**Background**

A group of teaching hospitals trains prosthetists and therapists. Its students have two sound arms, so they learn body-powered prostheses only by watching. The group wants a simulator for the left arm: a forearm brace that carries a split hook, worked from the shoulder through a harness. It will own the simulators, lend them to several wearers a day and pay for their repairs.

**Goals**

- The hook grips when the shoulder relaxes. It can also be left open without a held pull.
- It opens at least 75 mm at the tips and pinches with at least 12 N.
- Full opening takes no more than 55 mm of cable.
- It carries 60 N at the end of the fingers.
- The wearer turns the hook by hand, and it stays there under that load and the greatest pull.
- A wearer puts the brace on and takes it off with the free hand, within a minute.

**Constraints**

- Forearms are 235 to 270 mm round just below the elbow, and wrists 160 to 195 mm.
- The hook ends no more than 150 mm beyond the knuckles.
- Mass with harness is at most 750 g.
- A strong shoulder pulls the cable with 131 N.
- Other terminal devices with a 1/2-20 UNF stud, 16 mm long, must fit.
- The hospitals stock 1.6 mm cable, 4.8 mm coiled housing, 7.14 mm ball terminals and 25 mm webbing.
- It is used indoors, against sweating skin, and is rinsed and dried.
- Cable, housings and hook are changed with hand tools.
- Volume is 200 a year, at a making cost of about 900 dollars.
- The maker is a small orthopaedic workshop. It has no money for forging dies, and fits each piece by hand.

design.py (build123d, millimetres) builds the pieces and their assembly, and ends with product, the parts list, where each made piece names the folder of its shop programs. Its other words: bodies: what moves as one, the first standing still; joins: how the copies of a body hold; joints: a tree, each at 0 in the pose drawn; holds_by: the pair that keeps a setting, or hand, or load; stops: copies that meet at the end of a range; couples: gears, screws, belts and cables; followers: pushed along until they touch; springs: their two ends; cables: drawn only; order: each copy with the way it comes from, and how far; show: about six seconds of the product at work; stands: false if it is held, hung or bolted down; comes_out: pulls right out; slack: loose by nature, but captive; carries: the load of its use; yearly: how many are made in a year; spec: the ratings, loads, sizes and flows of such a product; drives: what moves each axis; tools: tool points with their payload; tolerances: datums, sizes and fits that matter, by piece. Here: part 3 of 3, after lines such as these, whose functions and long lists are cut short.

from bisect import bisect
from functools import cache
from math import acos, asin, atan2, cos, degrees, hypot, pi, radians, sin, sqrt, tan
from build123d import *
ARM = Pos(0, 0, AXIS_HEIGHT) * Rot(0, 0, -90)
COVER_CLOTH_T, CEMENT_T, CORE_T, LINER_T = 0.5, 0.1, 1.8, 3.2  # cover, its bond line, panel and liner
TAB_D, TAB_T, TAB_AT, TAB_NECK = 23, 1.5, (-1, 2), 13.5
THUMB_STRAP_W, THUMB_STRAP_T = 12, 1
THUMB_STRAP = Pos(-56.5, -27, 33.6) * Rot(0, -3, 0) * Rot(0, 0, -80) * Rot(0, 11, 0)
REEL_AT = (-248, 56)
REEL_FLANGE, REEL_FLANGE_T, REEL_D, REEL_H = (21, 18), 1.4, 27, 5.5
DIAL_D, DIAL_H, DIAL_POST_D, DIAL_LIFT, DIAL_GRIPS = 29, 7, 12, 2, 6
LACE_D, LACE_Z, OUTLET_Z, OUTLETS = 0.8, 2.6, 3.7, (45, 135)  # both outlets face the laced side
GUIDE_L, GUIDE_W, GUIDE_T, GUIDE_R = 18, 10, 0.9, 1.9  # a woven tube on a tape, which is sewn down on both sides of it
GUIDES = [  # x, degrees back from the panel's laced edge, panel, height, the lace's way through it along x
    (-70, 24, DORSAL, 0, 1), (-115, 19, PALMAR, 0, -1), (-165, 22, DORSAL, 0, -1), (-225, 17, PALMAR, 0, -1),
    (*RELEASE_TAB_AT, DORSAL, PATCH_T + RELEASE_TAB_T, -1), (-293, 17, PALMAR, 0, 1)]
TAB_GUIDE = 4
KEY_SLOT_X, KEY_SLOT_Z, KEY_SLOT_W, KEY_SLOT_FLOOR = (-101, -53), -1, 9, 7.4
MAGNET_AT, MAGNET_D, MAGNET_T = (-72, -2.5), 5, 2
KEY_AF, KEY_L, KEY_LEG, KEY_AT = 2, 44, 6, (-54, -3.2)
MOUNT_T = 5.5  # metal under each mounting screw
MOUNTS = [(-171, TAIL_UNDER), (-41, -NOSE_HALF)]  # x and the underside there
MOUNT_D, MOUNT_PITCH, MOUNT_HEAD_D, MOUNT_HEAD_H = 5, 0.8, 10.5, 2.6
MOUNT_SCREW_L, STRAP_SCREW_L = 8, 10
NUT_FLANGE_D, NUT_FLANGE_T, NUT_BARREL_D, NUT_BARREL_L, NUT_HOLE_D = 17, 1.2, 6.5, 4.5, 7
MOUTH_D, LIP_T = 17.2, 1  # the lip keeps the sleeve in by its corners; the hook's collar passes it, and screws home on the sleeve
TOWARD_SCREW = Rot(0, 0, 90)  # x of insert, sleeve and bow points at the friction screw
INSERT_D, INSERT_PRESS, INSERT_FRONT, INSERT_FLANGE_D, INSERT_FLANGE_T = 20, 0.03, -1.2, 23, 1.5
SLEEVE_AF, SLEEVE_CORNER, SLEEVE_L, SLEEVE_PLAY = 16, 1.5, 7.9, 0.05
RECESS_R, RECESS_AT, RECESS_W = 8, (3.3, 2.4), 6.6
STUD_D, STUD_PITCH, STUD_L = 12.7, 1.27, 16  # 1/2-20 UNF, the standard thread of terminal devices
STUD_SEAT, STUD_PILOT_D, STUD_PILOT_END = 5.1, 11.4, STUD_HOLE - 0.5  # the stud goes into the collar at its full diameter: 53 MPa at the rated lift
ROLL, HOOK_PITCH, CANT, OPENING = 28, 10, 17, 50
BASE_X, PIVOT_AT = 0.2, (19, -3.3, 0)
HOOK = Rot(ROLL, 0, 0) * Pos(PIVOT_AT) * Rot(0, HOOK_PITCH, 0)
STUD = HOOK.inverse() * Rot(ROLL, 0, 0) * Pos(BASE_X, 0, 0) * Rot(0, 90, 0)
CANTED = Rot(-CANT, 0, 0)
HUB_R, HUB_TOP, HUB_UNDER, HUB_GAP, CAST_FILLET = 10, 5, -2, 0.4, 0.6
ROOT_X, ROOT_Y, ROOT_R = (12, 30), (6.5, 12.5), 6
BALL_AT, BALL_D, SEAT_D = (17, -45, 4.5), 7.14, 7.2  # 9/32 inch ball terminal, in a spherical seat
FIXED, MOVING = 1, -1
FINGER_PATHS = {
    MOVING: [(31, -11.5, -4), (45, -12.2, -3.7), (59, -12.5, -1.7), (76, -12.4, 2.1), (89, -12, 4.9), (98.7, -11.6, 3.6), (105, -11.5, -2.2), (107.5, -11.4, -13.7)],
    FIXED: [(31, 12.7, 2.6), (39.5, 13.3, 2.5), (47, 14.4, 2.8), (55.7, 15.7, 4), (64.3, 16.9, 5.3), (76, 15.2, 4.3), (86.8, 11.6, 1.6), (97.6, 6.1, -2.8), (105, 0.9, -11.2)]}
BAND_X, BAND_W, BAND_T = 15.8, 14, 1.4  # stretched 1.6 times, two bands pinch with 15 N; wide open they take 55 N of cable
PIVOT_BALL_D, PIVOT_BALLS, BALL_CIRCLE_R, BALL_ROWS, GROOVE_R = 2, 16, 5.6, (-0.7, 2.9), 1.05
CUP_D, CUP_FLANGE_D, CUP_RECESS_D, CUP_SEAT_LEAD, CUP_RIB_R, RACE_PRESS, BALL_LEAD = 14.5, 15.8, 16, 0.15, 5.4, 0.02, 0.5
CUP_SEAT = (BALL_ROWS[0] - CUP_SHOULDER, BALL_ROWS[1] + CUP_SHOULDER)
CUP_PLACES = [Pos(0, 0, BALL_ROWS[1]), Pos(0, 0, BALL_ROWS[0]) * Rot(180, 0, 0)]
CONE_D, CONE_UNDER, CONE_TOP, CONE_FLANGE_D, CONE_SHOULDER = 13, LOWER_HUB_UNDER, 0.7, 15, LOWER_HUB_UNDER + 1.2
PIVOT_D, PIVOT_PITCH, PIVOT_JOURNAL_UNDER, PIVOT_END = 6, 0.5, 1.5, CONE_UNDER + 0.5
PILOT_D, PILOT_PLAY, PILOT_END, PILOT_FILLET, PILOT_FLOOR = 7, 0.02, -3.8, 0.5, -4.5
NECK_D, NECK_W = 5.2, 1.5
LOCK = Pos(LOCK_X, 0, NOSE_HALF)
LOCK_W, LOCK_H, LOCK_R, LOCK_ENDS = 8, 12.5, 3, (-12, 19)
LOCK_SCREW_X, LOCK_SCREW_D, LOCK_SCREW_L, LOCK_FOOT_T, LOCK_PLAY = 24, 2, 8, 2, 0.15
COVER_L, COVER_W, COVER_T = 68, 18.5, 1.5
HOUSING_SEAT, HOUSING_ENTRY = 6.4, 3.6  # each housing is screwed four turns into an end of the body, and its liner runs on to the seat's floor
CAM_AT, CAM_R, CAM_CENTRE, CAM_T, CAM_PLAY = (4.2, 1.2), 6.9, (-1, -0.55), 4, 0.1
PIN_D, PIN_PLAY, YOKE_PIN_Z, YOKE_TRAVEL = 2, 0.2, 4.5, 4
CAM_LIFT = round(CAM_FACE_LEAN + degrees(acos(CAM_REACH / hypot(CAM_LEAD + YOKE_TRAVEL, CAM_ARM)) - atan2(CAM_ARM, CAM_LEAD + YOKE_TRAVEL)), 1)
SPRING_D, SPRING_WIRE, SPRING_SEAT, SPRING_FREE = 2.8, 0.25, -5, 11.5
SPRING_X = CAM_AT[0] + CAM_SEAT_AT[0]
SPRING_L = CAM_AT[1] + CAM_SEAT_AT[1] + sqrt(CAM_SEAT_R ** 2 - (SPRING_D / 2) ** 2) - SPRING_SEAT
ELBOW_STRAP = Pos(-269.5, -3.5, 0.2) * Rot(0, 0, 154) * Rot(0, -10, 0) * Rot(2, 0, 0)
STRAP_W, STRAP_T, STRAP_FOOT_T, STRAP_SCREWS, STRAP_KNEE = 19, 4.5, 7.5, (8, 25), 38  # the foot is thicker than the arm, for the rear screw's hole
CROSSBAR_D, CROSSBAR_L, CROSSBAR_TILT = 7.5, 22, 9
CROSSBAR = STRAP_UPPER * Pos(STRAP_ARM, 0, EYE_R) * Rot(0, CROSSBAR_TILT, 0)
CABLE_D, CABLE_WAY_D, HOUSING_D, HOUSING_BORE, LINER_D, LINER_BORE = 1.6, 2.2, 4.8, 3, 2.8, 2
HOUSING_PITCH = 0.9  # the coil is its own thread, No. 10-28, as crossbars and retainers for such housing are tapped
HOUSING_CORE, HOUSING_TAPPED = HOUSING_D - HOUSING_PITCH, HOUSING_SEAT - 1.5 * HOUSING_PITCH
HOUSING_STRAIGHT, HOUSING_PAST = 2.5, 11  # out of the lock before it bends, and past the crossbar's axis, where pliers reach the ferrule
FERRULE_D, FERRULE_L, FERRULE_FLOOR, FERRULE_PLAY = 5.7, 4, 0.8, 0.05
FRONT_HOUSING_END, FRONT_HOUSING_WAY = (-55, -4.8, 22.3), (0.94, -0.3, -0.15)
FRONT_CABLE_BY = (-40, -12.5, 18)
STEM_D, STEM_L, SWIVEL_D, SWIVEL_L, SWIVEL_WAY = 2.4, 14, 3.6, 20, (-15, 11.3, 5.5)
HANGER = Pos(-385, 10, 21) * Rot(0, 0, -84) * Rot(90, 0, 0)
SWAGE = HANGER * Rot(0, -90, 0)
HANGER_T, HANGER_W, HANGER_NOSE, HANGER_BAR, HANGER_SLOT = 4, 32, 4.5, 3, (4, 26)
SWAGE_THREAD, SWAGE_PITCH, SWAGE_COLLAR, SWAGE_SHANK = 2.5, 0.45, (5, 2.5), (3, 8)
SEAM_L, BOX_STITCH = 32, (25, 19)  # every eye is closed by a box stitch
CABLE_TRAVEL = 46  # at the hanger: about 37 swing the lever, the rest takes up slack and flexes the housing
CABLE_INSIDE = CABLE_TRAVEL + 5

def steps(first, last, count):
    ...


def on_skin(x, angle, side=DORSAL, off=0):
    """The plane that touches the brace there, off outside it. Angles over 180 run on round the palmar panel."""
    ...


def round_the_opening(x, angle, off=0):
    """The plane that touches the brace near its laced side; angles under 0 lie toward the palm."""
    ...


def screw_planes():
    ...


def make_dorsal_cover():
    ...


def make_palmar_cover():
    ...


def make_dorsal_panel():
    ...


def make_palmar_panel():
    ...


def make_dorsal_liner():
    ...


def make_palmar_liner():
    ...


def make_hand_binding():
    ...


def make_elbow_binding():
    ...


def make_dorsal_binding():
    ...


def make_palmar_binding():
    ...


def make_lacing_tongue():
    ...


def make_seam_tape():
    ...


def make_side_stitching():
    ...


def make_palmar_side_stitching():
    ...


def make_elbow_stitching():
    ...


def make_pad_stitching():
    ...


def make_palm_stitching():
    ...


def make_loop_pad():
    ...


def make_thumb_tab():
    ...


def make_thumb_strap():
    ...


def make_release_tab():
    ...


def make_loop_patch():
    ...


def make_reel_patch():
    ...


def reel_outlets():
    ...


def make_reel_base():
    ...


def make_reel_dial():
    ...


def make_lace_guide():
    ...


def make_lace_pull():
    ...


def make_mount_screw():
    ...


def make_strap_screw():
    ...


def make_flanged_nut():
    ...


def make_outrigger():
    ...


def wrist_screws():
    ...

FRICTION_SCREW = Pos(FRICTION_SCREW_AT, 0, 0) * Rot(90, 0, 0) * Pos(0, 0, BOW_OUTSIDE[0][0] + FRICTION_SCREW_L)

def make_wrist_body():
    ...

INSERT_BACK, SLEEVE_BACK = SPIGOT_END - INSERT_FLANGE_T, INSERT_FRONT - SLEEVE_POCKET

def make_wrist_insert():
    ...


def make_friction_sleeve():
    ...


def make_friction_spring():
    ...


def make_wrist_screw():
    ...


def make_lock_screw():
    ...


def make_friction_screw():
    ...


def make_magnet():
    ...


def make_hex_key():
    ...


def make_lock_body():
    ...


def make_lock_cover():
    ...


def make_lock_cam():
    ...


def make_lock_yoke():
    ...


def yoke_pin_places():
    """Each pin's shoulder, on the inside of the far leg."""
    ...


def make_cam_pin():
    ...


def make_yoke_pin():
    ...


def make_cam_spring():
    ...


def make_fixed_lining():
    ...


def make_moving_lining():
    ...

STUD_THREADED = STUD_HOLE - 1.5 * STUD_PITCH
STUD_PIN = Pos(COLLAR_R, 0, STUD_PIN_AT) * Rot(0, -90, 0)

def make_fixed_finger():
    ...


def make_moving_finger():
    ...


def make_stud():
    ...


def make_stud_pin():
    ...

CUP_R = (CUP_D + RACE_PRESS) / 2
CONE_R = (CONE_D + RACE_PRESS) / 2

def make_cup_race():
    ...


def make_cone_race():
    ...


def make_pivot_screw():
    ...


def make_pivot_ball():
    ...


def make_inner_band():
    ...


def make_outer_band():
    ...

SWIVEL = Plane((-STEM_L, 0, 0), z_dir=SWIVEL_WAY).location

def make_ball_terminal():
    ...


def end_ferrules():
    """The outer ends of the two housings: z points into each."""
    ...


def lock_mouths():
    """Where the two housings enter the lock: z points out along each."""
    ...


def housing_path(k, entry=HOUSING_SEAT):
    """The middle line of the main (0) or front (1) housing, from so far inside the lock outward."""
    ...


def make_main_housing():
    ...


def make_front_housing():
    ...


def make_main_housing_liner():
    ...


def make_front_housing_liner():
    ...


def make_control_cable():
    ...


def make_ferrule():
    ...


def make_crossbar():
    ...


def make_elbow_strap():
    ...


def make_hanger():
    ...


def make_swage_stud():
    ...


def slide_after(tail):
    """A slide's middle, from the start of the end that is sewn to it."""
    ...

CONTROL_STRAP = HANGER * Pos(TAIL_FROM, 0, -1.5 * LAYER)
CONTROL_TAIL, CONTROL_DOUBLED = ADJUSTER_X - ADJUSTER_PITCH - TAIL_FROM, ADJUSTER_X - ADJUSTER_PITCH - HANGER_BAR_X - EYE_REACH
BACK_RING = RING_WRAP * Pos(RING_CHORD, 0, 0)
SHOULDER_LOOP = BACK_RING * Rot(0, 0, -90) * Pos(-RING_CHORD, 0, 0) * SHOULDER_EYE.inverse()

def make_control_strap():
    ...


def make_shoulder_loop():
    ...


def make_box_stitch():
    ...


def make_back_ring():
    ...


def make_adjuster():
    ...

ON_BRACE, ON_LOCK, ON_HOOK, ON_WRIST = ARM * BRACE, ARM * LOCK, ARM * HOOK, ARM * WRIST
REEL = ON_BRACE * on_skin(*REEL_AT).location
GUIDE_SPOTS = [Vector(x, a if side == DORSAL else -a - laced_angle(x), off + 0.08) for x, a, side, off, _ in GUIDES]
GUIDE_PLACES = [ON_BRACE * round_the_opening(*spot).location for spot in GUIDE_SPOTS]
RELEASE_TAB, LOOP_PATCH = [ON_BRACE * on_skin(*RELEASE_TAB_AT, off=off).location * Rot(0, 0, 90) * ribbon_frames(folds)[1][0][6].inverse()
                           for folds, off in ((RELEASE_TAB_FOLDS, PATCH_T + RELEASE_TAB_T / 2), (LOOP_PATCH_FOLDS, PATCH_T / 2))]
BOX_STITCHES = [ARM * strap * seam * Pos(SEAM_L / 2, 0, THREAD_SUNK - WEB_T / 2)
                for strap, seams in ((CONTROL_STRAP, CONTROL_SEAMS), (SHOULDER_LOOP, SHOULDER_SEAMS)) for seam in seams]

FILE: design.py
def crossing(k, t):
    """On the lace's way to a guide, or after the last one to the reel, t from 0 to 1; x points back along it."""
    girth = (on_skin(REEL_AT[0], REEL_AT[1] + 1).origin - on_skin(*REEL_AT).origin).length  # to a degree
    first, last = [Vector(REEL_AT) + Vector(p.position.X, -p.position.Y / girth) for p in reel_outlets()]
    ends = [first, *[spot + Vector(end * guide[-1] * GUIDE_L / 2, 0) for spot, guide in zip(GUIDE_SPOTS, GUIDES) for end in (-1, 1)], last]
    spots = [ends[2 * k] * (1 - u) + ends[2 * k + 1] * u for u in (t, t - 0.02)]
    here, before = [round_the_opening(spot.X, spot.Y, LACE_Z + spot.Z) for spot in spots]
    return ON_BRACE * Plane(here.origin, x_dir=before.origin - here.origin, z_dir=here.z_dir).location


LACE_PULL = crossing(2, 0.5)
TERMINAL = ON_HOOK * Pos(BALL_AT)
KEY_SLOT = ARM * Plane.XZ.offset(KEY_SLOT_FLOOR).location

if __name__ == "__main__":
    guide, nut, mount_screw, strap_screw = make_lace_guide(), make_flanged_nut(), make_mount_screw(), make_strap_screw()
    wrist_screw, lock_screw, ball, ferrule, adjuster = make_wrist_screw(), make_lock_screw(), make_pivot_ball(), make_ferrule(), make_adjuster()
    yoke_pin, box_stitch, cup = make_yoke_pin(), make_box_stitch(), make_cup_race()
    assembly = Compound(children=[
        ON_BRACE * make_dorsal_panel(),  # Dorsal panel-1
        ON_BRACE * make_palmar_panel(),  # Palmar panel-1
        ON_BRACE * make_dorsal_cover(),  # Dorsal cover-1
        ON_BRACE * make_palmar_cover(),  # Palmar cover-1
        ON_BRACE * make_dorsal_liner(),  # Dorsal liner-1
        ON_BRACE * make_palmar_liner(),  # Palmar liner-1
        ON_BRACE * make_seam_tape(),  # Seam tape-1
        ON_BRACE * make_side_stitching(),  # Side stitching-1
        ON_BRACE * make_palmar_side_stitching(),  # Palmar side stitching-1
        ON_BRACE * make_palm_stitching(),  # Palm stitching-1
        ON_BRACE * make_hand_binding(),  # Hand binding-1
        ON_BRACE * make_elbow_binding(),  # Elbow binding-1
        ON_BRACE * make_elbow_stitching(),  # Elbow stitching-1
        ON_BRACE * make_dorsal_binding(),  # Dorsal binding-1
        ON_BRACE * make_palmar_binding(),  # Palmar binding-1
        ON_BRACE * make_lacing_tongue(),  # Lacing tongue-1
        ON_BRACE * make_loop_pad(),  # Loop pad-1
        ON_BRACE * make_pad_stitching(),  # Pad stitching-1
        ON_BRACE * THUMB_STRAP * make_thumb_strap(),  # Thumb strap-1
        ON_BRACE * THUMB_STRAP * Pos(*TAB_AT, THUMB_STRAP_T / 2) * make_thumb_tab(),  # Thumb tab-1
        LOOP_PATCH * make_loop_patch(),  # Loop patch-1
        RELEASE_TAB * make_release_tab(),  # Release tab-1
        REEL * make_reel_patch(),  # Reel patch-1
        REEL * make_reel_base(),  # Reel base-1
        REEL * Pos(0, 0, REEL_H) * make_reel_dial(),  # Reel dial-1
        *[place * guide for place in GUIDE_PLACES],  # Lace guide
        LACE_PULL * make_lace_pull(),  # Lace pull-1
        *[ON_BRACE * plane.offset(-CORE_T).location * nut for plane in screw_planes()],  # Flanged nut
        ARM * make_outrigger(),  # Outrigger-1
        *[ARM * Pos(x, 0, z + MOUNT_T) * mount_screw for x, z in MOUNTS],  # Mount screw
        KEY_SLOT * Pos(*MAGNET_AT, -MAGNET_T) * make_magnet(),  # Magnet-1
        KEY_SLOT * Pos(*KEY_AT, KEY_AF / 2) * make_hex_key(),  # Hex key-1
        ON_WRIST * make_wrist_body(),  # Wrist body-1
        ON_WRIST * TOWARD_SCREW * make_wrist_insert(),  # Wrist insert-1
        ON_WRIST * TOWARD_SCREW * Pos(0, 0, SLEEVE_BACK) * make_friction_sleeve(),  # Friction sleeve-1
        ON_WRIST * TOWARD_SCREW * Pos(0, 0, -LIP_T - RECESS_W / 2) * make_friction_spring(),  # Friction spring-1
        ARM * FRICTION_SCREW * make_friction_screw(),  # Friction screw-1
        *[ARM * place * wrist_screw for place in wrist_screws()],  # Wrist screw
        ON_LOCK * make_lock_body(),  # Lock body-1
        ON_LOCK * make_lock_cover(),  # Lock cover-1
        ON_LOCK * Pos(CAM_AT[0], 0, CAM_AT[1]) * Rot(90, 0, 0) * make_lock_cam(),  # Lock cam-1
        ON_LOCK * Pos(CAM_AT[0], LOCK_W / 2, CAM_AT[1]) * Rot(90, 0, 0) * make_cam_pin(),  # Cam pin-1

        ON_LOCK * Pos(SPRING_X, 0, SPRING_SEAT) * make_cam_spring(),  # Cam spring-1
        ON_LOCK * make_lock_yoke(),  # Lock yoke-1
        *[ON_LOCK * place * yoke_pin for place in yoke_pin_places()],  # Yoke pin
        *[ON_LOCK * Pos(x, 0, COVER_T) * lock_screw for x in (-LOCK_SCREW_X, LOCK_SCREW_X)],  # Lock screw
        ON_HOOK * make_fixed_finger(),  # Fixed finger-1
        ON_HOOK * make_fixed_lining(),  # Fixed lining-1
        ON_HOOK * STUD * make_stud(),  # Stud-1
        ON_HOOK * STUD * STUD_PIN * Pos(0, 0, 0.1) * make_stud_pin(),  # Stud pin-1
        ON_HOOK * make_cone_race(),  # Cone race-1
        ON_HOOK * make_moving_finger(),  # Moving finger-1
        ON_HOOK * make_moving_lining(),  # Moving lining-1
        *[ON_HOOK * place * cup for place in CUP_PLACES],  # Cup race
        *[ON_HOOK * Pos(0, 0, z) * place * ball for z in BALL_ROWS for place in PolarLocations(BALL_CIRCLE_R, PIVOT_BALLS)],  # Pivot ball
        ON_HOOK * Rot(0, 0, 3) * make_pivot_screw(),  # Pivot screw-1
        ON_HOOK * make_inner_band(),  # Inner band-1
        ON_HOOK * make_outer_band(),  # Outer band-1
        TERMINAL * make_ball_terminal(),  # Ball terminal-1
        ARM * make_main_housing(),  # Main housing-1
        ARM * make_main_housing_liner(),  # Main housing liner-1
        ARM * make_front_housing(),  # Front housing-1
        ARM * make_front_housing_liner(),  # Front housing liner-1
        *[ARM * place * ferrule for place in end_ferrules()],  # Ferrule
        ARM * ELBOW_STRAP * make_elbow_strap(),  # Elbow strap-1
        *[ARM * ELBOW_STRAP * Pos(x, 0, STRAP_FOOT_T) * Rot(0, 0, -3 * x) * strap_screw for x in STRAP_SCREWS],  # Strap screw
        ARM * ELBOW_STRAP * CROSSBAR * Rot(90, 0, 0) * make_crossbar(),  # Crossbar-1
        ARM * make_control_cable(),  # Control cable-1
        ARM * HANGER * make_hanger(),  # Hanger-1
        ARM * SWAGE * make_swage_stud(),  # Swage stud-1
        ARM * CONTROL_STRAP * make_control_strap(),  # Control strap-1
        ARM * BACK_RING * make_back_ring(),  # Back ring-1
        ARM * SHOULDER_LOOP * make_shoulder_loop(),  # Shoulder loop-1
        ARM * CONTROL_STRAP * slide_after(CONTROL_TAIL) * adjuster,  # Adjuster-1
        ARM * SHOULDER_LOOP * slide_after(SEAM_L) * adjuster,  # Adjuster-2
        *[place * box_stitch for place in BOX_STITCHES],  # Box stitch
    ])


# ---------------------------------------------------------------- product

def at(place, x=0, y=0, z=0):
    return [round(v, 3) + 0 for v in (place * Pos(x, y, z)).position]


def way(place, x=0, y=0, z=0):
    return [round(v, 5) + 0 for v in ((place * Pos(x, y, z)).position - place.position).normalized()]


def copies(name, first, last):
    return [f"{name}-{k}" for k in range(first, last + 1)]


def made(folder, material, finish, **more):
    return {"folder": folder, "material": material, "finish": finish, **more}


def bought(name, material, finish, grams, **more):
    return {"bought": name, "material": material, "finish": finish, "grams": grams, **more}


def thread(male, d, pitch, first, last):
    return [{"male": male, "d": d, "pitch": pitch, "from": [0, 0, first], "to": [0, 0, last]}]


def coil_thread(male, place, first, last):
    return {"male": male, "d": HOUSING_D, "pitch": HOUSING_PITCH, "from": at(place, z=first), "to": at(place, z=last)}


def inside_housing(k, count):
    path = housing_path(k)
    return [["frame", at(ARM, *(path @ t)), way(ARM, *(path % t * (1 if k else -1)))] for t in steps(1 - k, k, count)]


def lace_points():
    """From the reel over the brace and through each guide, and back into the reel."""
    first, last = [REEL * outlet for outlet in reel_outlets()]
    over = lambda k: [["frame", at(crossing(k, t)), way(crossing(k, t), -1)] for t in (0.15, 0.35, 0.5, 0.65, 0.85)]
    points = [["frame", at(first), way(first, 1)]]
    for k, (place, (*_, through)) in enumerate(zip(GUIDE_PLACES, GUIDES)):
        points += over(k) + [["frame", at(place, end * through * GUIDE_L / 2, 0, LACE_Z), way(place, through)] for end in (-1, 1)]
    return [*points, *over(len(GUIDES)), ["frame", at(last), way(last, -1)]]


ALLOY, STAINLESS, HARD = "aluminium 6061-T6", "stainless steel 303", "stainless steel 420"
CLOTH, WEBBING, GREY_FOAM, BRIGHT = "#2b2b2d plastic", "#262626 plastic", "#6f6e6a plastic", "stainless steel"
ON_HANGER, ON_STRAP = ARM * HANGER, ARM * ELBOW_STRAP
MAIN_END, FRONT_END = [ARM * place for place in end_ferrules()]
WRIST_HOME, WRIST_OUT = [round(360 * depth / STUD_PITCH) for depth in (BASE_X - SLEEVE_BACK - SLEEVE_L, BASE_X - INSERT_FRONT - STUD_L)]
RATED_LIFT, CABLE_PULL = 60, 131  # newtons: a full bag on the crown, and the most that the shoulder pulls
BALL_PLACE = (HOOK * Pos(BALL_AT)).position
BAND_ENDS = [at(ON_HOOK, BAND_X + BAND_W / 2, which * (ROOT_Y[1] + ROOT_R), 0) for which in (FIXED, MOVING)]
CROWN, MOVING_CROWN = [at(ON_HOOK * CANTED, *FINGER_PATHS[which][-1]) for which in (FIXED, MOVING)]


def put(names, place=None, *direction, travel=30, **more):
    step = {"put": [names] if isinstance(names, str) else names, **more}
    return {**step, "from": way(place, *direction), "travel": travel} if place else step


def moves(place, *legs):
    return [[round(v * Vector(leg).length, 2) + 0 for v in way(place, *leg)] for leg in legs]


def sewn(*names):
    return [put(name, in_place="tied") for name in names]


NUT_PLACES = [ON_BRACE * plane.location for plane in screw_planes()]
ORDER = [
    put("Dorsal panel-1"),
    *[put(f"Flanged nut-{k + 1}", place, 0, 0, -1, travel=12) for k, place in enumerate(NUT_PLACES)],
    put("Dorsal liner-1", ON_BRACE, 0, 0, -1, travel=60),
    {"group": "palmar half", "steps": [
        put("Palmar liner-1"), *sewn("Palm stitching-1"), put("Palmar panel-1", ON_BRACE, 0, 0, -1, travel=60)]},
    put("@palmar half", ON_BRACE, 0, 0, -1, travel=60),
    {"group": "jacket", "steps": [  # sewn while it is limp and lies open under the needle; it is drawn in its final shape
        put("Dorsal cover-1"), put("Loop pad-1", ON_BRACE, 0, -0.5, 1), *sewn("Pad stitching-1"),
        put("Loop patch-1", GUIDE_PLACES[TAB_GUIDE], 0, 0, 1), put("Seam tape-1", ON_BRACE, 0, -1, 0), put("Palmar cover-1", ON_BRACE, 0, 1, -1),
        *[put(f"Lace guide-{k + 1}", place, 0, 0, 1) for k, place in enumerate(GUIDE_PLACES) if k != TAB_GUIDE],
        *sewn("Side stitching-1", "Palmar side stitching-1", "Dorsal binding-1", "Palmar binding-1", "Elbow binding-1", "Elbow stitching-1", "Hand binding-1",
              "Lacing tongue-1", "Thumb strap-1"),
        put("Thumb tab-1", ON_BRACE, 0, 0, 1)]},
    put("@jacket", in_place="wound"),  # it is folded round both halves and bonded to them, and its bindings are turned in
    {"group": "reel", "steps": [put("Reel patch-1"), put(["Reel base-1", "Reel dial-1"], REEL, 0, 0, 1)]},
    put("@reel", REEL, 0, 0, 1),
    {"group": "release tab", "steps": [put("Release tab-1"), put(f"Lace guide-{TAB_GUIDE + 1}", GUIDE_PLACES[TAB_GUIDE], 0, 0, 1)]},
    put("@release tab", GUIDE_PLACES[TAB_GUIDE], 0, 0, 1),
    put("Lace pull-1", LACE_PULL, 0, 0, 1),
    {"group": "outrigger", "steps": [
        put("Outrigger-1"), put("Magnet-1", ARM, 0, -1, 0),
        {"group": "wrist", "steps": [
            put("Wrist body-1"), put("Friction spring-1", path=moves(ON_WRIST * TOWARD_SCREW, (-5, 0, 0), (0, 0, -30))),
            {"group": "insert", "steps": [put("Wrist insert-1"), put("Friction sleeve-1", ARM, 1, 0, 0)]},
            put("@insert", ARM, -1, 0, 0), put("Friction screw-1", ARM * FRICTION_SCREW, 0, 0, 1)]},
        put("@wrist", ARM, 1, 0, 0),
        *[put(f"Wrist screw-{k + 1}", ARM * place, 0, 0, 1) for k, place in enumerate(wrist_screws())]]},
    put("@outrigger", ARM, 0, 0, 1),
    put(copies("Mount screw", 1, 2), ARM, 0, 0, 1, travel=40),
    put("Elbow strap-1", ON_STRAP, 0, 0, 1),
    put(copies("Strap screw", 1, 2), ON_STRAP, 0, 0, 1),
    put("Crossbar-1", ON_STRAP * CROSSBAR, 0, 1, 0),
    put("Cam spring-1", ARM, 0, 0, 1),
    {"group": "lock", "steps": [
        put("Lock body-1"), put("Lock cam-1", ARM, 0, 0, -1), put("Cam pin-1", ARM, 0, -1, 0), put("Lock cover-1", ARM, 0, 0, 1),
        put("Lock yoke-1", ARM, 0, 0, 1), put(copies("Yoke pin", 1, 2), ARM, 0, -1, 0)]},
    put("@lock", ARM, 0, 0, 1),
    put(copies("Lock screw", 1, 2), ARM, 0, 0, 1),
    # The bare main housing is fed through the strap's loop and screwed back through the crossbar, and then forward into the lock; the front one is screwed
    # into the lock's other end. Their free ends are capped last. Screwed out of the lock again, both move back along the cable and uncover the lock's screws.
    *[put(name, in_place="threaded") for name in ("Main housing-1", "Main housing liner-1", "Front housing-1", "Front housing liner-1")],
    put("Ferrule-1", MAIN_END, 0, 0, -1), put("Ferrule-2", FRONT_END, 0, 0, -1),
    {"group": "hook", "steps": [
        put("Fixed finger-1"), put("Stud-1", ON_HOOK * STUD, 0, 0, -1), put("Stud pin-1", ON_HOOK * STUD, 1, 0, 0), put("Cone race-1", ON_HOOK, 0, 0, -1),
        put("Fixed lining-1", ON_HOOK * CANTED, 0, -1, 0),
        {"group": "moving finger", "steps": [  # stiff grease holds both rows of balls in the cups' tracks until cone and screw enter them
            put("Moving finger-1"), put("Cup race-1", ON_HOOK, 0, 0, 1), put("Cup race-2", ON_HOOK, 0, 0, -1), put("Moving lining-1", ON_HOOK * CANTED, 0, 1, 0),
            *[put(ball, ON_HOOK, 0, 0, -1 if k < PIVOT_BALLS else 1, travel=12) for k, ball in enumerate(copies("Pivot ball", 1, 2 * PIVOT_BALLS))]]},
        put("@moving finger", ON_HOOK, 0, 0, 1, travel=70),
        put("Pivot screw-1", ON_HOOK, 0, 0, 1),
        put("Inner band-1", in_place="wound"), put("Outer band-1", in_place="wound")]},  # closed rings, stretched on over the fingers
    put("@hook", ARM, 1, 0, 0),  # screwed in with the friction screw slack, which is set afterwards
    put("Ball terminal-1", path=moves(ON_HOOK, (7, 0, 0), (0, -30, 0))),
    {"group": "harness", "steps": [
        put("Hanger-1"), put("Swage stud-1", ON_HANGER, -1, 0, 0), put("Control strap-1", in_place="threaded"), put("Adjuster-1", along="Control strap-1"),
        put("Back ring-1", along="Control strap-1"), put("Shoulder loop-1", in_place="threaded"), put("Adjuster-2", along="Shoulder loop-1"),
        *sewn(*copies("Box stitch", 1, 4))]},
    put("Control cable-1", in_place="threaded"),
    put("@harness", ON_HANGER, 1, 0, 0),  # the stud is swaged onto the threaded cable, and the hanger then screwed onto it
    put("Hex key-1", ARM, 0, -1, 0),
]

product = {
    "name": "Body-powered prosthetic hook simulator",
    "yearly": 200,
    "stands": False,  # it is worn on the forearm
    "pieces": {
        "Dorsal panel": made("dorsal_panel", "PETG", CLOTH),
        "Palmar panel": made("palmar_panel", "PETG", CLOTH),
        "Dorsal cover": made("dorsal_cover", "rubber CR", CLOTH),
        "Palmar cover": made("palmar_cover", "rubber CR", CLOTH),
        "Dorsal liner": made("dorsal_liner", "foam", GREY_FOAM),
        "Palmar liner": made("palmar_liner", "foam", GREY_FOAM),
        "Seam tape": bought("nylon seam tape 22 mm", "fabric", CLOTH, 2),
        "Side stitching": bought("bonded nylon thread Tex 70", "fabric", WEBBING, 0.2),
        "Palmar side stitching": bought("bonded nylon thread Tex 70", "fabric", WEBBING, 0.2),
        "Elbow stitching": bought("bonded nylon thread Tex 70", "fabric", WEBBING, 0.1),
        "Pad stitching": bought("bonded nylon thread Tex 70", "fabric", WEBBING, 0.1),
        "Palm stitching": bought("bonded nylon thread Tex 70", "fabric", WEBBING, 0.1),
        "Hand binding": bought("padded stretch binding 25 mm", "fabric", WEBBING, 4),
        "Elbow binding": bought("stretch binding 19 mm", "fabric", WEBBING, 2),
        "Dorsal binding": bought("stretch binding 19 mm", "fabric", WEBBING, 2),
        "Palmar binding": bought("stretch binding 19 mm", "fabric", WEBBING, 2),
        "Lacing tongue": bought("nylon-faced neoprene strip 70 x 2", "foam", GREY_FOAM, 9),
        "Loop pad": made("loop_pad", "foam", "#23222f plastic"),
        "Thumb strap": made("thumb_strap", "fabric", WEBBING),
        "Thumb tab": made("thumb_tab", "fabric", "#3c3c3c plastic"),
        "Loop patch": made("loop_patch", "fabric", WEBBING),
        "Release tab": made("release_tab", "fabric", WEBBING),
        "Reel patch": made("reel_patch", "fabric", WEBBING),
        "Reel base": bought("lace reel with ratchet and pull release, 29 mm dial", "PA6", "black plastic", 6),
        "Reel dial": bought("lace reel with ratchet and pull release, 29 mm dial", "PA6", "#3f484e plastic", 5),
        "Lace guide": bought("sew-on textile lace guide 18 mm", "fabric", WEBBING, 0.3),
        "Lace pull": bought("lace pull handle", "PA6", "black plastic", 0.5),
        "Flanged nut": bought("round-base tee nut M5, flange 17, barrel 4.5", STAINLESS, BRIGHT, 2.5, threads=thread(False, MOUNT_D, MOUNT_PITCH, -NUT_FLANGE_T, NUT_BARREL_L)),
        "Outrigger": made("outrigger", ALLOY, "dark grey anodised aluminium"),
        "Mount screw": bought("slotted truss head screw M5 x 8 with nylon patch", STAINLESS, BRIGHT, 2.2, threads=thread(True, MOUNT_D, MOUNT_PITCH, 0, -MOUNT_SCREW_L)),
        "Magnet": {"bought": "MAGNET 5x2"},
        "Hex key": bought("stubby hexagon key 2 mm, hardened stainless", HARD, BRIGHT, 1.3),
        "Wrist body": made("wrist_body", ALLOY, "aluminium"),
        "Wrist insert": made("wrist_insert", "phosphor bronze", "bronze", threads=thread(False, STUD_D, STUD_PITCH, SLEEVE_BACK, INSERT_BACK)),
        "Friction sleeve": made("friction_sleeve", "PA6", "black plastic", threads=thread(False, STUD_D, STUD_PITCH, SLEEVE_L, 0)),
        "Friction spring": made("friction_spring", HARD, BRIGHT),
        "Friction screw": {"bought": "ISO4026 M4x4", "finish": BRIGHT},  # with a nylon patch
        "Wrist screw": {"bought": "ISO7380 M2.5x5", "finish": BRIGHT},
        "Lock body": made("lock_body", STAINLESS, BRIGHT, threads=[coil_thread(False, LOCK.inverse() * mouth, 0, -HOUSING_TAPPED) for mouth in lock_mouths()]),
        "Lock cover": made("lock_cover", "aluminium 5052-H32", "#2c2c2e anodised aluminium"),
        "Lock cam": made("lock_cam", HARD, BRIGHT),
        "Cam pin": {"bought": "ISO2338 2x8", "finish": BRIGHT},
        "Cam spring": made("cam_spring", "stainless steel 304", BRIGHT),
        "Lock yoke": made("lock_yoke", "stainless spring steel 301", BRIGHT, flexible=True),
        "Yoke pin": made("yoke_pin", "stainless steel 304", BRIGHT, set=True),
        "Lock screw": {"bought": "ISO7045 M2x8", "finish": BRIGHT},
        "Fixed finger": made("fixed_finger", "aluminium A356", "aluminium",
                             threads=[{"male": False, "d": STUD_D, "pitch": STUD_PITCH, "from": at(STUD), "to": at(STUD, z=STUD_THREADED)}]),
        "Fixed lining": made("fixed_lining", "rubber NBR", "#403f3d plastic"),
        "Stud": made("stud", "stainless steel 304", BRIGHT, threads=thread(True, STUD_D, STUD_PITCH, STUD_SEAT, -STUD_L)),
        "Stud pin": {"bought": "ISO2338 2.5x6", "finish": BRIGHT},
        "Cone race": made("cone_race", HARD, BRIGHT, threads=thread(False, PIVOT_D, PIVOT_PITCH, PILOT_FLOOR, CONE_UNDER)),
        "Moving finger": made("moving_finger", "aluminium A356", "aluminium"),
        "Moving lining": made("moving_lining", "rubber NBR", "#403f3d plastic"),
        "Cup race": made("cup_race", HARD, BRIGHT),
        "Pivot ball": {"bought": "BALL 2", "material": HARD, "finish": BRIGHT},
        "Pivot screw": made("pivot_screw", HARD, BRIGHT, threads=thread(True, PIVOT_D, PIVOT_PITCH, PILOT_END - NECK_W, PIVOT_END)),
        "Inner band": bought("prosthetic hook tension band, 16 bore x 14", "rubber NR", "#484846 plastic", 2.5),
        "Outer band": bought("prosthetic hook tension band, 16 bore x 14", "rubber NR", "#484846 plastic", 2.5),
        "Ball terminal": bought("triple-swivel ball terminal 9/32 inch", STAINLESS, BRIGHT, 3),
        "Main housing": bought("coiled cable housing 3/16 inch", "stainless steel 304", "#ddd6c8 paint", 14,
                               threads=[coil_thread(True, lock_mouths()[0], -HOUSING_ENTRY, HOUSING_STRAIGHT), coil_thread(True, end_ferrules()[0], FERRULE_L, CABLE_INSIDE)]),
        "Front housing": bought("coiled cable housing 3/16 inch", "stainless steel 304", "#ddd6c8 paint", 2,
                                threads=[coil_thread(True, lock_mouths()[1], -HOUSING_ENTRY, HOUSING_STRAIGHT)]),
        "Main housing liner": bought("PTFE tube 2.8 x 2", "PTFE", "white plastic", 1.6, flexible=True),
        "Front housing liner": bought("PTFE tube 2.8 x 2", "PTFE", "white plastic", 0.2, flexible=True),
        "Control cable": bought("control cable 1/16 inch", "stainless steel 304", BRIGHT, 1),
        "Ferrule": made("ferrule", "stainless steel 304", "blackened steel"),
        "Elbow strap": made("elbow_strap", "PA6-GF30", "#303030 plastic"),
        "Strap screw": bought("slotted truss head screw M5 x 10 with nylon patch", STAINLESS, BRIGHT, 2.5, threads=thread(True, MOUNT_D, MOUNT_PITCH, 0, -STRAP_SCREW_L)),
        "Crossbar": made("crossbar", "stainless steel 304", BRIGHT, threads=[coil_thread(False, Rot(0, 90, 0), CROSSBAR_D / 2, -CROSSBAR_D / 2)]),
        "Hanger": made("hanger", "stainless steel 304", BRIGHT,
                       threads=[{"male": False, "d": SWAGE_THREAD, "pitch": SWAGE_PITCH, "from": [0, 0, 0], "to": [HANGER_NOSE, 0, 0]}]),
        "Swage stud": made("swage_stud", "stainless steel 304", BRIGHT, threads=thread(True, SWAGE_THREAD, SWAGE_PITCH, -1, -HANGER_NOSE)),
        "Control strap": made("control_strap", "fabric", WEBBING),
        "Back ring": bought("welded O-ring 44 x 3.6", "stainless steel 304", BRIGHT, 12),
        "Shoulder loop": made("shoulder_loop", "fabric", WEBBING),
        "Adjuster": bought("three-bar slide 25 mm", "stainless steel 304", BRIGHT, 6.5),
        "Box stitch": bought("bonded nylon thread Tex 70", "fabric", WEBBING, 0.05),
    },
    "bodies": {
        "frame": [],
        "hook": ["Fixed finger-1", "Fixed lining-1", "Stud-1", "Stud pin-1", "Cone race-1", "Pivot screw-1", *copies("Pivot ball", 1, 2 * PIVOT_BALLS),
                 "Inner band-1", "Outer band-1"],
        "finger": ["Moving finger-1", "Moving lining-1", *copies("Cup race", 1, 2)],
        "terminal": ["Ball terminal-1"],
        "harness": ["Control cable-1", "Hanger-1", "Swage stud-1", "Control strap-1", "Back ring-1", "Shoulder loop-1", "Adjuster-1", "Adjuster-2",
                    *copies("Box stitch", 1, 4)],
        "yoke": ["Lock yoke-1", "Yoke pin-1", "Yoke pin-2"],
        "cam": ["Lock cam-1"],
        "dial": ["Reel dial-1"],
    },
    "joins": [
        *[[f"{side} {layer}-1", f"{side} panel-1", "glue"] for side in ("Dorsal", "Palmar") for layer in ("cover", "liner")],
        *[[trim, cover, "sew"] for trim in ("Seam tape-1", "Hand binding-1", "Elbow binding-1") for cover in ("Dorsal cover-1", "Palmar cover-1")],
        *[[trim, "Dorsal cover-1", "sew"] for trim in ("Dorsal binding-1", "Loop pad-1", "Loop patch-1", "Lace guide-1", "Lace guide-3")],
        *[[trim, "Palmar cover-1", "sew"] for trim in ("Palmar binding-1", "Lace guide-2", "Lace guide-4", "Lace guide-6")],
        *[[f"{edge} binding-1", f"{side} liner-1", "glue"] for side in ("Dorsal", "Palmar") for edge in (side, "Elbow", "Hand")],
        ["Side stitching-1", "Seam tape-1", "sew"], ["Palmar side stitching-1", "Seam tape-1", "sew"], ["Palm stitching-1", "Palmar liner-1", "sew"],
        ["Elbow stitching-1", "Elbow binding-1", "sew"], ["Pad stitching-1", "Loop pad-1", "sew"], ["Lacing tongue-1", "Palmar binding-1", "sew"],
        ["Lace guide-5", "Release tab-1", "sew"],
        ["Reel base-1", "Reel patch-1", "sew"], ["Reel patch-1", "Dorsal cover-1", "glue"],
        ["Thumb strap-1", "Hand binding-1", "sew"], ["Thumb tab-1", "Thumb strap-1", "sew"],
        *[[nut, "Dorsal panel-1", "glue"] for nut in copies("Flanged nut", 1, 4)],
        ["Magnet-1", "Outrigger-1", "glue"], ["Hex key-1", "Magnet-1", "magnet"],
        ["Wrist insert-1", "Wrist body-1", "press"],
        ["Cam pin-1", "Lock body-1", "press"], *[[pin, "Lock yoke-1", "stake"] for pin in copies("Yoke pin", 1, 2)],
        ["Ferrule-1", "Main housing-1", "crimp"], ["Ferrule-2", "Front housing-1", "crimp"],
        ["Swage stud-1", "Control cable-1", "crimp"],
        ["Stud pin-1", "Fixed finger-1", "press"], ["Cone race-1", "Fixed finger-1", "press"],
        *[[cup, "Moving finger-1", "press"] for cup in copies("Cup race", 1, 2)],
        ["Fixed lining-1", "Fixed finger-1", "glue"], ["Moving lining-1", "Moving finger-1", "glue"],
        # Hanger, ring and slides are captive in the straps' sewn eyes
        *[[f"Box stitch-{k + 1}", strap, "sew"] for k, strap in enumerate(["Control strap-1"] * 2 + ["Shoulder loop-1"] * 2)],
    ],
    "joints": [
        # The hook is worked from the setting drawn through half a turn with the lever over the top: there the cable runs clear and the hook opens fully.
        # With the lever turned down, the cable rides on the outrigger and the brace's rim ends the opening at 40 degrees. Unhooked, the hook screws right out.
        {"name": "wrist", "type": "screw", "on": "frame", "moves": "hook", "at": at(ARM), "axis": way(ARM, -1), "pitch": STUD_PITCH, "range": [WRIST_OUT, WRIST_HOME],
         "comes_out": True, "holds_by": ["Friction sleeve-1", "Stud-1"]},
        {"name": "finger", "type": "hinge", "on": "hook", "moves": "finger", "at": at(ON_HOOK), "axis": way(ON_HOOK, z=-1), "range": [0, OPENING]},
        {"name": "terminal", "type": "hinge", "on": "finger", "moves": "terminal", "at": at(TERMINAL), "axis": way(ON_HOOK, z=1), "slack": True},
        {"name": "pull", "type": "slide", "on": "frame", "moves": "harness", "at": at(ON_HANGER), "axis": way(MAIN_END, z=-1), "range": [0, CABLE_TRAVEL]},
        {"name": "lock", "type": "slide", "on": "frame", "moves": "yoke", "at": at(ON_LOCK), "axis": way(ON_LOCK, 1), "range": [0, YOKE_TRAVEL],
         "holds_by": ["Lock yoke-1", "Lock body-1"]},
        {"name": "cam", "type": "hinge", "on": "frame", "moves": "cam", "at": at(ON_LOCK, CAM_AT[0], 0, CAM_AT[1]), "axis": way(ON_LOCK, y=1), "range": [0, CAM_LIFT]},
        {"name": "dial", "type": "turn-slide", "on": "frame", "moves": "dial", "at": at(REEL), "axis": way(REEL, z=-1), "range": {"slide": [-DIAL_LIFT, 0]},
         "holds_by": ["Reel base-1", "Reel dial-1"]},
    ],
    "stops": [{"joint": "wrist", "at": WRIST_HOME, "between": ["Fixed finger-1", "Friction sleeve-1"]},
              {"joint": "finger", "at": 0, "between": ["Moving lining-1", "Fixed lining-1"]},
              {"joint": "finger", "at": OPENING, "between": ["Moving finger-1", "Fixed finger-1"]},
              {"joint": "lock", "at": 0, "between": ["Yoke pin-1", "Lock body-1"]},
              {"joint": "lock", "at": YOKE_TRAVEL, "between": ["Yoke pin-1", "Lock body-1"]}],
    "couples": [{"follows": "pull", "drive": "finger", "ratio": CABLE_TRAVEL / OPENING, "cable": True}],
    "followers": [{"joint": "cam", "between": ["Lock cam-1", "Yoke pin-1"], "toward": 1}],
    "springs": [*[{"copy": band, "from": ["hook", BAND_ENDS[0]], "to": ["finger", BAND_ENDS[1]]} for band in ("Inner band-1", "Outer band-1")],
                {"copy": "Cam spring-1", "from": ["frame", at(ON_LOCK, SPRING_X, 0, SPRING_SEAT)], "to": ["cam", at(ON_LOCK, SPRING_X, 0, SPRING_SEAT + SPRING_L)]}],
    # There is no electric supply: the wearer's shoulder pulls the control cable, and the dial winds the lace.
    "cables": [
        {"d": CABLE_D, "finish": BRIGHT, "through": [
            ["harness", at(MAIN_END, z=CABLE_INSIDE), way(MAIN_END, z=1)],
            *inside_housing(0, 8)[2:], *inside_housing(1, 3)[:-1], ["frame", at(FRONT_END), way(FRONT_END, z=-1)],
            ["frame", at(ARM, *FRONT_CABLE_BY), way(ARM, *(Vector(BALL_PLACE) - Vector(FRONT_HOUSING_END)))],
            ["terminal", at(TERMINAL * SWIVEL, z=SWIVEL_L), way(TERMINAL * SWIVEL, z=-1)],
            ["terminal", at(TERMINAL, -STEM_L), way(TERMINAL, 1)], ["finger", at(TERMINAL), way(TERMINAL, 1)]]},
        {"d": LACE_D, "finish": "#8c8c8c paint", "through": lace_points()},
    ],
    "drives": [],
    # The races' seats are bored to H6; the cone is ground to 13 p5, so that it is tight in every hook, warm or cold
    "tolerances": {"Fixed finger": {"features": [{"at": [CONE_D / 2, 0, (CONE_SHOULDER + HUB_UNDER) / 2], "size": "H6"}]},
                   "Cone race": {"features": [{"at": [CONE_R, 0, (CONE_SHOULDER + HUB_UNDER) / 2], "size": [-0.002, 0.006]}]},
                   "Moving finger": {"features": [{"at": [CUP_D / 2, 0, sum(CUP_SEAT) / 2], "size": "H6"}]},
                   "Cup race": {"features": [{"at": [CUP_R, 0, 0], "size": "h5"}]}},
    "tools": [{"on": "Fixed finger-1", "at": CROWN, "payload_kg": 6}],
    "order": ORDER,
    "show": [{"move": {"dial.turn": 180}, "seconds": 0.6}, {"move": {"finger": OPENING, "terminal": OPENING}, "seconds": 1.2},
             {"move": {"finger": 0, "terminal": 0}, "seconds": 1}, {"move": {"wrist": 90}, "seconds": 1},
             {"move": {"finger": 30, "terminal": 30}, "seconds": 0.8}, {"move": {"lock": YOKE_TRAVEL}, "seconds": 0.4}, {"move": {"lock": 0}, "seconds": 0.4},
             {"move": {"finger": 0, "terminal": 0, "wrist": 0}, "seconds": 1}, {"move": {"dial.slide": -DIAL_LIFT}, "seconds": 0.3}, {"move": {"dial.slide": 0}, "seconds": 0.3}],
    "carries": [{"on": ["Fixed finger-1"], "newtons": RATED_LIFT}],
    "spec": {"grams": 614, "mates": [["Stud-1", "1/2-20"], ["Wrist insert-1", "1/2-20"]],
             "loads": [{"on": "Fixed finger-1", "newtons": RATED_LIFT, "way": [0, 0, -1], "at": CROWN}, {"joint": "pull", "newtons": CABLE_PULL},
                       {"on": "Moving finger-1", "newtons": RATED_LIFT, "way": way(ON_HOOK, z=-1), "at": MOVING_CROWN}],
             "work": [{"drive": "pull", "by": "arm", "out": "finger", "travel": OPENING}]},
}
